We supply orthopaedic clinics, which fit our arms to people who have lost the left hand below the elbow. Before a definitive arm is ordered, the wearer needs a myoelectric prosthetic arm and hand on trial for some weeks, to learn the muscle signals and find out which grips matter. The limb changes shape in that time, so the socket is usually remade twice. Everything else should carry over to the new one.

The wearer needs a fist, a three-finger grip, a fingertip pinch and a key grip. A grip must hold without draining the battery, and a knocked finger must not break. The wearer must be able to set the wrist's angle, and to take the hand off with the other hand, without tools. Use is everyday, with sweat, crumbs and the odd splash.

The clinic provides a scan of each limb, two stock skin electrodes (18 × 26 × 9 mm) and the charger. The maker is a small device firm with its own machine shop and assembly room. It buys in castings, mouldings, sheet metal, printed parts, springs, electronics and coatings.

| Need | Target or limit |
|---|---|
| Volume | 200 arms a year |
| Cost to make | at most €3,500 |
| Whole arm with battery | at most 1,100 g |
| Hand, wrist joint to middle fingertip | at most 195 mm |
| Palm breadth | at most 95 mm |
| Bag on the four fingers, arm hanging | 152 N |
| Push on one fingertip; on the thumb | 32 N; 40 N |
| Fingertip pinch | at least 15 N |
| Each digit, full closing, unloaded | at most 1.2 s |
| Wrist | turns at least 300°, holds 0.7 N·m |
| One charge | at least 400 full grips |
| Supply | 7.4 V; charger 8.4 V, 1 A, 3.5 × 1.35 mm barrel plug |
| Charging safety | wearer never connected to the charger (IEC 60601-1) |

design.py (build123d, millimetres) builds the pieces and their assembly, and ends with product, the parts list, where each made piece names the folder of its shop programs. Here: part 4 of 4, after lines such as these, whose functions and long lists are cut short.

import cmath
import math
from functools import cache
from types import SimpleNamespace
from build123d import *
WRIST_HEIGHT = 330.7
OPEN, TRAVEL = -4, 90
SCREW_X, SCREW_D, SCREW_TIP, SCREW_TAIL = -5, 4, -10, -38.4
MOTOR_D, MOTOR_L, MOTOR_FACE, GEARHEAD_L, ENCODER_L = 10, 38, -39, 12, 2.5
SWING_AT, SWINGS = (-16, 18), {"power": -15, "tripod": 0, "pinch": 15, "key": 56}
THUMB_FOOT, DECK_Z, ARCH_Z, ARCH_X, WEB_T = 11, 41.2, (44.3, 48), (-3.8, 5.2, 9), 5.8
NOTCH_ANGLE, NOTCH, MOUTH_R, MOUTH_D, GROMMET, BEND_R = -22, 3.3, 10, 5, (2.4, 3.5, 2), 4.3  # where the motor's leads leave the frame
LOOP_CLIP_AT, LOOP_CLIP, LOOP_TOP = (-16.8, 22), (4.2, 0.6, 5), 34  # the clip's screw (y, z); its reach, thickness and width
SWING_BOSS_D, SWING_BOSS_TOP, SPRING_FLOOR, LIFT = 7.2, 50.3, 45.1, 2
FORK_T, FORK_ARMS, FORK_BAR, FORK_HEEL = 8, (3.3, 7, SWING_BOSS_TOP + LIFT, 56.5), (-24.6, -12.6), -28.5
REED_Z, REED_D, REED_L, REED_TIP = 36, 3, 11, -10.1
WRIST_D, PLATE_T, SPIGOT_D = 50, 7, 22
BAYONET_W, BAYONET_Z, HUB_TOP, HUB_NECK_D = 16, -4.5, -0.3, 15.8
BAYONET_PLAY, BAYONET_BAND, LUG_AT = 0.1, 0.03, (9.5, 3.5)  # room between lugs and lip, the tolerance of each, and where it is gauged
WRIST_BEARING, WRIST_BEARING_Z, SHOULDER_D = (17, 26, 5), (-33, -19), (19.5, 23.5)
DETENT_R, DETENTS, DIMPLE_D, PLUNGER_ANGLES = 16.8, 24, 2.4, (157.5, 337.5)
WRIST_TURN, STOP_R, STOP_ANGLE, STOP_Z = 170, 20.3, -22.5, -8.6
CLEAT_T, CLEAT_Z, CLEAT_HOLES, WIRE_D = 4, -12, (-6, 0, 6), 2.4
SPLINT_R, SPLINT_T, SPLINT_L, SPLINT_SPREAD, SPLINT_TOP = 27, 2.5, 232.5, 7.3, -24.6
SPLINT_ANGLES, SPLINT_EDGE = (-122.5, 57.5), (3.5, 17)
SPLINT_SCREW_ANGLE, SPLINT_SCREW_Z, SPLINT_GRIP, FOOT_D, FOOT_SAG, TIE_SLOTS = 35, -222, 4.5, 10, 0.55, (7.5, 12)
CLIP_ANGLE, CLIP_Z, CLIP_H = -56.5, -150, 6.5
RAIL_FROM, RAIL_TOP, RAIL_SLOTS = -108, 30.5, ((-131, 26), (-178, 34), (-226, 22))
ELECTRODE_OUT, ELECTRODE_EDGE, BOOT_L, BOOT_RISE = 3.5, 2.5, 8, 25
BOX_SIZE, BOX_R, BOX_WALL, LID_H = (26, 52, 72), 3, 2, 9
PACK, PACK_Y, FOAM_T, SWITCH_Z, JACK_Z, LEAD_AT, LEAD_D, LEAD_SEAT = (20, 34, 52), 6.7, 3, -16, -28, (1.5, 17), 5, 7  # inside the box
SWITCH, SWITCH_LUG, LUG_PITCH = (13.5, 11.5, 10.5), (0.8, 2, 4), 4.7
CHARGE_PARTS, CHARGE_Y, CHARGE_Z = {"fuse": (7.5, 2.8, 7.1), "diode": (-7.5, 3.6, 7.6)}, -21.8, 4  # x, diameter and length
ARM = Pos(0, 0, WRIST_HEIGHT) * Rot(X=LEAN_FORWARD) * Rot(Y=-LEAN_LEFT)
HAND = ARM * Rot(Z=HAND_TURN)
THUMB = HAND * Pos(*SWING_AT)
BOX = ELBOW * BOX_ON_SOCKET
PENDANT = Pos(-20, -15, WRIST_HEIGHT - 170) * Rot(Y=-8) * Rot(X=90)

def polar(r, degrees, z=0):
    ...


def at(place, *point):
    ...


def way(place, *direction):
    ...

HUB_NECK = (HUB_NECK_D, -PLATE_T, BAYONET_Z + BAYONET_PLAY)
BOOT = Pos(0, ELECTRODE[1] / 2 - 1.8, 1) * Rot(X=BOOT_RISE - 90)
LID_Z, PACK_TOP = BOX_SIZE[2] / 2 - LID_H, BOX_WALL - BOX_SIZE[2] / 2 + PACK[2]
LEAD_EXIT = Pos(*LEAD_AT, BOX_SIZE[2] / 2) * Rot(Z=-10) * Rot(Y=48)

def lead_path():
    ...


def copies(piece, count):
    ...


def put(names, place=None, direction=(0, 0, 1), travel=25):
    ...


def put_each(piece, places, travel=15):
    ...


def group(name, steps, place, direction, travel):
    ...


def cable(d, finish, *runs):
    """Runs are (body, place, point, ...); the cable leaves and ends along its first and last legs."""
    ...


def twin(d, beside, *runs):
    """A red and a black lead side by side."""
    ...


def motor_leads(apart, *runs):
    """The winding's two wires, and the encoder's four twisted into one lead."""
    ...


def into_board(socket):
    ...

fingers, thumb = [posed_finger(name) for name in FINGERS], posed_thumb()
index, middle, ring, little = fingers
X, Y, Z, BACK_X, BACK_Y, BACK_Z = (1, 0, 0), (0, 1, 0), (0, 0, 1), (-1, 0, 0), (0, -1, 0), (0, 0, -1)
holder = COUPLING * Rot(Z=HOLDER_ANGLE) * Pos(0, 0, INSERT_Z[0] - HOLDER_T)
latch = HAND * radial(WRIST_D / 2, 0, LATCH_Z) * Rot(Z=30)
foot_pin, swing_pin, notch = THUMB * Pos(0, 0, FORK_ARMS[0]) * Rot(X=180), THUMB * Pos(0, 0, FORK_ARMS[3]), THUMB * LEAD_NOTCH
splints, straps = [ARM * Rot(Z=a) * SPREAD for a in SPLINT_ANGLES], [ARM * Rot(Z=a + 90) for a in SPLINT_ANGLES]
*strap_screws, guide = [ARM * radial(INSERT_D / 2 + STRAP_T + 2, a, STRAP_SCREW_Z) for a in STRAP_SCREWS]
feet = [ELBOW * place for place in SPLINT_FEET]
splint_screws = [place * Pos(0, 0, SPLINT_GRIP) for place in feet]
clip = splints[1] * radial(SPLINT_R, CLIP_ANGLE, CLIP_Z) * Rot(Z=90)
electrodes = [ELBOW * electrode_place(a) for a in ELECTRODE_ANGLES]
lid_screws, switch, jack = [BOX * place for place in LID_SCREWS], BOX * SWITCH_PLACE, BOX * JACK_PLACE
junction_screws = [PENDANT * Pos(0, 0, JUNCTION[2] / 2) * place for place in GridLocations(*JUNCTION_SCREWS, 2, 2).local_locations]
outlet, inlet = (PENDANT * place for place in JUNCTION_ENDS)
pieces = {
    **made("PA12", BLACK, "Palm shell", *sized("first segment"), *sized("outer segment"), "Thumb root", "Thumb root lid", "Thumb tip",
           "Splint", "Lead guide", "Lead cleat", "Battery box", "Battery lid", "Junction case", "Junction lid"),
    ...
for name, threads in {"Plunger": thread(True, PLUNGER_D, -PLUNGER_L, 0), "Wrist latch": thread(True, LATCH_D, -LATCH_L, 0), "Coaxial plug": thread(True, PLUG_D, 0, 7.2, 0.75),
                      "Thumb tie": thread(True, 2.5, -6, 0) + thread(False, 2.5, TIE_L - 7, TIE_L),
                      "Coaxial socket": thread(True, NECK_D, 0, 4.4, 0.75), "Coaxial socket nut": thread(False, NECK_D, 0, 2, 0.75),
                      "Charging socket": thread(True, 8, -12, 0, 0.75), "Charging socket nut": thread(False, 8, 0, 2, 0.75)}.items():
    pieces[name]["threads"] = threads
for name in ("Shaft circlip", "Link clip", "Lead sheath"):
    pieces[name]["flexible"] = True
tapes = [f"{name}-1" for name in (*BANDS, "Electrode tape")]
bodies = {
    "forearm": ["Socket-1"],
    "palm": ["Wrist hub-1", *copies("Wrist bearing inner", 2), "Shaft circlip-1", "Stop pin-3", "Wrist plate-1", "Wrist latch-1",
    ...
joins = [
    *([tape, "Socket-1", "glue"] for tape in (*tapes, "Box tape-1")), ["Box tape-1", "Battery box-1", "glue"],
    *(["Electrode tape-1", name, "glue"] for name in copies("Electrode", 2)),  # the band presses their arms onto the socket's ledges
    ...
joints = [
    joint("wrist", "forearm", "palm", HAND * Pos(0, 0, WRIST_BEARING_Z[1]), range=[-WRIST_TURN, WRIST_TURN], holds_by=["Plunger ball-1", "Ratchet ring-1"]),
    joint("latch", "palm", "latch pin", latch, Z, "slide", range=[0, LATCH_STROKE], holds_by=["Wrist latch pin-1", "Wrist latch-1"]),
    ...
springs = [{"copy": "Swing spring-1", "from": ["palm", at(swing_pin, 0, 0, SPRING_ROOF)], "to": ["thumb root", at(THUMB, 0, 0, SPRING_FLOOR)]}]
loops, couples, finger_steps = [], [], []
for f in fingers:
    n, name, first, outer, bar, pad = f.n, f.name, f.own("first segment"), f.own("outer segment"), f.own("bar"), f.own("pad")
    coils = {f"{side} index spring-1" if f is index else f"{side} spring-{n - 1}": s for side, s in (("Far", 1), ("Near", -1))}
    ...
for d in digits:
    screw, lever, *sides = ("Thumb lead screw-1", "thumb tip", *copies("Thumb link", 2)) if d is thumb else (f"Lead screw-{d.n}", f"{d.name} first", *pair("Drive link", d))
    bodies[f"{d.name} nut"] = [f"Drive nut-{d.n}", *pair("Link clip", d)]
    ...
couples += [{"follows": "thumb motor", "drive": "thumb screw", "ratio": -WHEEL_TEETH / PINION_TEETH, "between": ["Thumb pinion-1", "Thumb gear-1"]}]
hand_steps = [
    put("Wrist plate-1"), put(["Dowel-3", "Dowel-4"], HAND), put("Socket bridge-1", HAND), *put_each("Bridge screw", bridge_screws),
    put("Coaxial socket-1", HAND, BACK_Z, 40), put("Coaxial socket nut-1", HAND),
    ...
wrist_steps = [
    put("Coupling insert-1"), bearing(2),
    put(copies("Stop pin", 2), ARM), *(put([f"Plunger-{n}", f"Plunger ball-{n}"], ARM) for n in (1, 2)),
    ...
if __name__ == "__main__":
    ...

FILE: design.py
    order = [
        put("Socket-1"), *put_each("Threaded insert", feet), *put_each("Electrode", electrodes), put("Pull sock-1", ARM),
        *({"put": [tape], "in_place": "wound"} for tape in tapes),
        *group("forearm frame", [
            *wrist_steps, *(put(name, ARM * Rot(Z=a), X, 35) for name, a in zip(copies("Splint", 2), SPLINT_ANGLES)),
            *put_each("Strap screw", strap_screws), put("Lead guide-1", guide), put("Guide screw-1", guide)], ARM, Z, 220),
        *put_each("Splint sleeve", feet), *put_each("Splint screw", splint_screws),
        put("Cable clip-1", clip),
        *group("battery", [
            put("Battery box-1"), put("Charging socket-1", jack), {"put": ["Charging socket nut-1"], "path": [way(BOX, 0, 20, 0), way(BOX, 0, 0, 70)]},
            *({"put": [f"Charging {name}-1"], "path": [way(BOX, 0, 0, 7), way(BOX, -x, 10, 0), way(BOX, 0, 0, 40)]} for name, (x, _, _) in CHARGE_PARTS.items()),
            put("Dust cap-1", jack), put("Power switch-1", switch), put("Foam pad-1", BOX, Z, 70), put("Battery pack-1", BOX, Z, 70),
            *group("lid", [put("Battery lid-1"), put("Lead sheath-1", BOX * LEAD_EXIT, Z, 15), {"put": ["Sheath tie-1"], "in_place": "tied"}], BOX, Z, 12),
            *put_each("Lid screw", lid_screws, 20)], BOX, X, 40),
        {"put": ["Box tape-1"], "in_place": "wound"},
        *group("junction", [put("Junction case-1"), put("Junction socket-1", outlet), put("Strain relief-1", inlet), put("Junction lid-1", PENDANT),
                            *put_each("Junction screw", junction_screws), put("Blue plug-1", outlet)], inlet, BACK_Z, 25),
        {"group": "hand", "steps": hand_steps}, {**put("@hand", HAND, Z, 35), "turn": {"at": at(HAND), "axis": way(HAND, *Z), "angle": 90}},
        put(["Wrist latch-1", "Wrist latch pin-1"], latch)]

    # Rails: 7.4 V from the fused 8 A pack through both poles of the power switch, the lead in its sheath, the blue plug, the coaxial plug, the 7.5 A supply
    # plug and the 7 A fuse F1; 3.3 V, 150 mA from the regulator U5.
    # The power switch puts both poles of the pack either on the arm or on the charging socket, never on both: off, it cuts every drive and parts the electrodes
    # from the charger; on, it leaves the socket unconnected. An 8.4 V, 1 A lithium charger feeds the pack through a 1.5 A fuse and a diode, which keeps the socket dead.
    # Index, middle, ring, little and thumb motors: U2, U3, U4, U6 and U7 (DRV8213, 4 A each; plugs 2.5 A a pole). Alone, a finger is chopped at 1.83 A (stall 3 A)
    # and the thumb at 1.11 A (stall 1.85 A). A shared sense resistor lowers the limits as more motors pull: all five get 4 x 1.31 + 0.76 = 6 A, 6.85 A at worst.
    # The controller U1 reads each current. It finds each zero with the nut on its open stop at a low current, closes the digits together,
    # draws them up to the set grip force one after the other, and cuts each motor; the lead screws then hold.
    # Each motor has two AWG 28 wires for its winding and four AWG 30 for its two-channel encoder; the supply has three AWG 28 a pole.
    # The supply's plug alone has seven ways, the middle one empty, so it goes into no motor's six-way socket.
    # The reed switch goes to U1 by its own pair. The electrodes take 7.4 V at the coaxial plug and reach U1 through its two signal bands.
    encoder = [(SCREW_X + MOTOR_D / 2 + x, 0, MOTOR_FACE - MOTOR_L + ENCODER_L / 2) for x in (-0.5, 0.5)]
    hanging, flat = Pos(0, 0, WRIST_HEIGHT), (0, 1.45, 0)
    from_pack = lambda x: [(x, y, PACK_TOP + z) for y, z in ((-5.5, 2), (-5.5, 3), (-9.7, 7), (-13.8, 2), (-13.8, -4))]
    into_sheath = lambda y: ("forearm", BOX * LEAD_EXIT, (0, y, -LEAD_SEAT - 4.5), (0, y, -LEAD_SEAT - 3.5))
    to_plug = lambda y: ("forearm", holder, (-26, y / 2 - 3.5, -35), (-11, y - 1, -31), (0, y, -22), (0, y, -17), (0, y, -8), (0, y, -6))
    from_electrode = lambda place: ("forearm", place * BOOT, (0, 0, BOOT_L), (0, 0, BOOT_L + 1))
    # The switch's lugs: the pack's in the middle, the arm's toward -x and the charging socket's toward +x; plus above, minus below
    lug_y = SWITCH[2] + SWITCH_LUG[2] / 2 - BOX_SIZE[1] / 2
    plus_lug = lambda k: [(k * LUG_PITCH, lug_y, SWITCH_Z + (LUG_PITCH + SWITCH_LUG[1]) / 2 + z) for z in (0, 1)]
    minus_lug = lambda k, side: (k * LUG_PITCH + side * SWITCH_LUG[0] / 2, lug_y, SWITCH_Z - LUG_PITCH / 2)
    end_of = lambda name, side: [(CHARGE_PARTS[name][0], CHARGE_Y, CHARGE_Z + side * (CHARGE_PARTS[name][2] / 2 + z)) for z in (0, 1)]
    into_jack = lambda side: [(side * x, -15, JACK_Z) for x in (5, 4)]
    # The thumb's leads are gripped in its frame and in the clip on the fork; the loop between them rolls as the thumb lifts and swings.
    rise, held = MOTOR_D / 2 + GROMMET[2] + BEND_R, (FORK_T / 2 + LOOP_CLIP[1] + GROMMET[0] / 2, LOOP_CLIP_AT[0] - LOOP_CLIP[0])
    cables = [
        *motor_leads(flat, ("palm", index.place, *encoder), ("palm", HAND, (11, 21, 17), (12, 24, 32), (14.2, 24.5, 44), *into_board("index"))),
        *motor_leads(flat, ("palm", middle.place, *encoder), ("palm", HAND, (8, 7, 12), (13.4, 7.5, 14.3), *into_board("middle"))),
        *motor_leads(flat, ("palm", ring.place, *encoder), ("palm", HAND, (7.5, -7, 11.5), (13.4, -7.5, 14.3), *into_board("ring"))),
        *motor_leads(flat, ("palm", little.place, *encoder), ("palm", HAND, (10, -20.5, 11), (10, -25, 30), (13.7, -26, 43), *into_board("little"))),
        *motor_leads(BACK_X, ("thumb root", notch, (0, 0, -0.5), (0, 0, GROMMET[2])),
                     ("thumb root", THUMB * Rot(Z=NOTCH_ANGLE), *((rise, 0, THUMB_FOOT + NOTCH / 2 + BEND_R + z) for z in (0.5, 3))),
                     ("palm", THUMB, (10, -5.5, LOOP_TOP - 5), (7.8, -13, LOOP_TOP), (6.2, -19.7, LOOP_TOP - 4), *((*held, LOOP_CLIP_AT[1] + z) for z in (3, -3))),
                     ("palm", HAND, (-9.5, -1, 11), (-5.5, 7, 5.5), (-1, 15, 4.3), (7, 17.5, 9), (10, 19, 23), (14.6, 23.4, 33.5), *into_board("thumb"))),
        *twin(1.5, Z, ("palm", HAND, (2, 0, 4.4), (2.5, -0.2, 6), (6.5, -4.3, 9.5), (11, -6.8, 10.3), (14.6, -9.5, 10.5), (14, -16.3, 13), (12.8, -20.5, 23), (14.4, -23.4, 33.5), *into_board("supply"))),
        *twin(0.6, Z, ("palm", HAND, (-1.5, 0, 4.4), (-1.5, 0, 5.4), (3, 0, 10.5), (7, -4, 12.3), (10.5, -6.5, 12.6), (14.3, -9.7, 12.8), (14, -16.7, 15.3), (14, -20, 22), (14.6, -21.3, 28), *into_board("muscles"))),
        *twin(0.6, Z, ("palm", THUMB, (0, REED_TIP - REED_L, REED_Z), (0, FORK_BAR[0] - 1, REED_Z)),
              ("palm", HAND, (-13, -10.5, 32), (-7.3, -5, 27), (-3, -0.3, 22), (3, 0, 16), (7, 4, 11.5), (10.5, 6.5, 10), (14.3, 9.7, 10.5), (14, 15.5, 14), (13.5, 20, 22), (14.6, 21.3, 28), *into_board("reed"))),
        cable(WIRE_D, "#303030 rubber", ("forearm", BOX * LEAD_EXIT, (0, 0, -LEAD_SEAT - 3.5)), ("forearm", Location(), *(lead_path() @ (k / 12) for k in range(13))), ("forearm", outlet, (0, 0, -7))),
        cable(WIRE_D, "#303030 rubber", ("forearm", outlet, (0, 0, 28.5), (0, 0, 30)), ("forearm", hanging, (-8, 12, -95), (-2, 34, -78)), to_plug(CLEAT_HOLES[0])),
        cable(2, "#85857f rubber", from_electrode(electrodes[0]), ("forearm", ARM, polar(43, -80, -187), polar(53, -122, -180), polar(46, -165, -180)),
              ("forearm", hanging, (-5, 10, -161), (-32, 10, -154), (-64, 10, -170), (-85, 10, -207), (-92, 10, -254), (-104, 10, -288), (-92, 14, -304), (-82, 18, -260),
               (-82, 18, -221), (-88, 10, -197), (-94, -4, -216), (-73, -16, -222), (-41, -24, -205), (-11, -25, -181), (1, -8, -158), (3, 14, -132), (8, 44, -105)), to_plug(CLEAT_HOLES[1])),
        cable(2, "#4a4a48 rubber", from_electrode(electrodes[1]),
              ("forearm", splints[1], (-8, 43, -167), polar(36, 50, -180), polar(35, 0, -200), polar(32, -42, -198),
               *(polar(SPLINT_R + CLIP_H, CLIP_ANGLE, CLIP_Z + z) for z in (-27, -6, 6, 44)), polar(33, -52, -84), polar(30.5, -10, -68), polar(30.5, 35, -60), polar(31, 78, -52)),
              to_plug(CLEAT_HOLES[2])),
        cable(0.7, "#b4b09c fabric", ("forearm", splints[0], *(polar(r + 0.4, a, SPLINT_SCREW_Z + 9) for r, a in (  # a thread tied across the splint's foot
            (SPLINT_R, -50), (SPLINT_R, -37), (RAIL_TOP + 0.3, -10), (RAIL_TOP + 0.3, 10), (SPLINT_R, 37), (SPLINT_R, 50))))),
        cable(1.3, "red rubber", ("forearm", BOX, *from_pack(1.5), (0.3, lug_y, -4), *plus_lug(0)[::-1])),
        cable(1.3, "black rubber", ("forearm", BOX, *from_pack(-LUG_PITCH / 2), (-LUG_PITCH / 2, lug_y, SWITCH_Z + 6), (-1.7, lug_y, SWITCH_Z), minus_lug(0, -1))),
        cable(1.3, "red rubber", ("forearm", BOX, *plus_lug(-1), (-LUG_PITCH, -13, 18), (-4.5, -4, 28), (-6, 11, 25)), into_sheath(-0.7)),
        cable(1.3, "black rubber", ("forearm", BOX, minus_lug(-1, -1), (-6.3, lug_y, SWITCH_Z), (-6.8, lug_y, SWITCH_Z + 6), (-6.6, -13, 16), (-6.6, -4, 25), (-6.5, 14, 23)), into_sheath(0.7)),
        cable(1, "red rubber", ("forearm", BOX, *plus_lug(1), *end_of("fuse", -1)[::-1])),
        cable(1, "red rubber", ("forearm", BOX, *end_of("fuse", 1), (0, CHARGE_Y, CHARGE_Z + 11.5), *end_of("diode", 1)[::-1])),
        cable(1, "red rubber", ("forearm", BOX, *end_of("diode", -1), (-9, -19, SWITCH_Z + 6), (-9, -16, JACK_Z + 5), *into_jack(-1))),
        cable(1, "black rubber", ("forearm", BOX, minus_lug(1, 1), minus_lug(1, 2), (9.6, -14.3, JACK_Z + 4.8), *into_jack(1))),
    ]

    # Finger: 92 mN m at the current limit pulls the nut with 255 N; less friction and springs, 1.8 N m and 18 N at the pad in a pinch. Its 12 mm take under 1 s.
    # Thumb: 48 mN m through 18:26 pulls with 173 N; less friction at the nut's guide and the pins, 1.1 N m and 36 N at the pad.
    pose = lambda degrees: {f.name: degrees - f.flexion for f in fingers}
    swing = lambda grip, **more: [{"move": move, "seconds": seconds} for move, seconds in (
        ({"thumb swing.slide": LIFT}, 0.15), ({"thumb swing.turn": -SWINGS[grip], **more}, 0.7 if more else 0.3), ({"thumb swing.slide": 0}, 0.15))]
    product = {
        "name": "Myoelectric prosthetic hand on a trial forearm",
        "yearly": 200,
        "pieces": pieces, "bodies": bodies, "joins": joins, "joints": joints, "loops": loops, "couples": couples, "springs": springs, "cables": cables, "order": order,
        "followers": [{"joint": f"ball {n}", "between": [f"Plunger ball-{n}", "Ratchet ring-1"], "toward": -1} for n in (1, 2)],
        "stops": [*({"joint": "wrist", "at": s * WRIST_TURN, "between": ["Stop pin-3", f"Stop pin-{n}"]} for n, s in ((1, -1), (2, 1))),
                  *({"joint": f.name, "at": OPEN - f.flexion, "between": [f"Drive nut-{f.n}", f"Drive frame-{f.n}"]} for f in fingers),
                  {"joint": "thumb", "at": 0, "between": ["Drive nut-5", "Thumb frame-1"]}, {"joint": "thumb swing.slide", "at": LIFT, "between": ["Thumb frame-1", "Thumb fork-1"]}],
        "drives": [*({"joint": f.name, "by": [f"Finger motor-{f.n}", f"Finger motor shaft-{f.n}"], "rated": 0.55, "peak": 1.8, "speed": 90} for f in fingers),
                   {"joint": "thumb", "by": ["Thumb motor-1", "Thumb motor shaft-1"], "rated": 0.34, "peak": 1.1, "speed": 62}],
        "tools": [{"on": middle.own("pad"), "at": at(middle.outer, -6, 0, 34), "payload_kg": 0.5}],
        "show": [*swing("pinch"), {"move": {"index": 25, "thumb": 11}, "seconds": 0.7}, {"move": {**pose(OPEN), "thumb": 0}, "seconds": 0.9},
                 *swing("key", wrist=60), {"move": pose(84), "seconds": 1.1}, {"move": {"thumb": 45}, "seconds": 0.8},
                 {"move": {"index": 0, "middle": 0, "ring": 0, "little": 0, "thumb": 0}, "seconds": 1.1}, *swing("tripod", wrist=0)],
        # Lugs and lip are held from the faces on which the hand seats, so the bayonet keeps 0.04 to 0.16 of room
        "tolerances": {name: {"general": "ISO 2768-mK", "datums": [[DETENT_R, 0, -PLATE_T], register], "features": [{"at": [*LUG_AT, z], "place": BAYONET_BAND}]}
                       for name, register, z in (("Wrist hub", [WRIST_BEARING[0] / 2, 0, WRIST_BEARING_Z[1]], HUB_NECK[2]), ("Wrist plate", [0, SPIGOT_D / 2, BAYONET_Z / 2], BAYONET_Z))},
        "stands": False, "mounted": ["Socket-1"],  # the wearer's limb holds the socket
        "carries": [{"on": [f.own("first segment") for f in fingers], "newtons": 152, "way": way(HAND, *Z)}],  # a bag on the hanging arm
        "spec": {"grams": 950, "volts": 7.4,  # the mass is an estimate
                 "loads": [{"on": index.own("outer segment"), "newtons": 32, "way": way(index.outer, *X)}, {"on": "Thumb tip-1", "newtons": 40, "way": way(thumb.tip, *BACK_X)}]},
    }
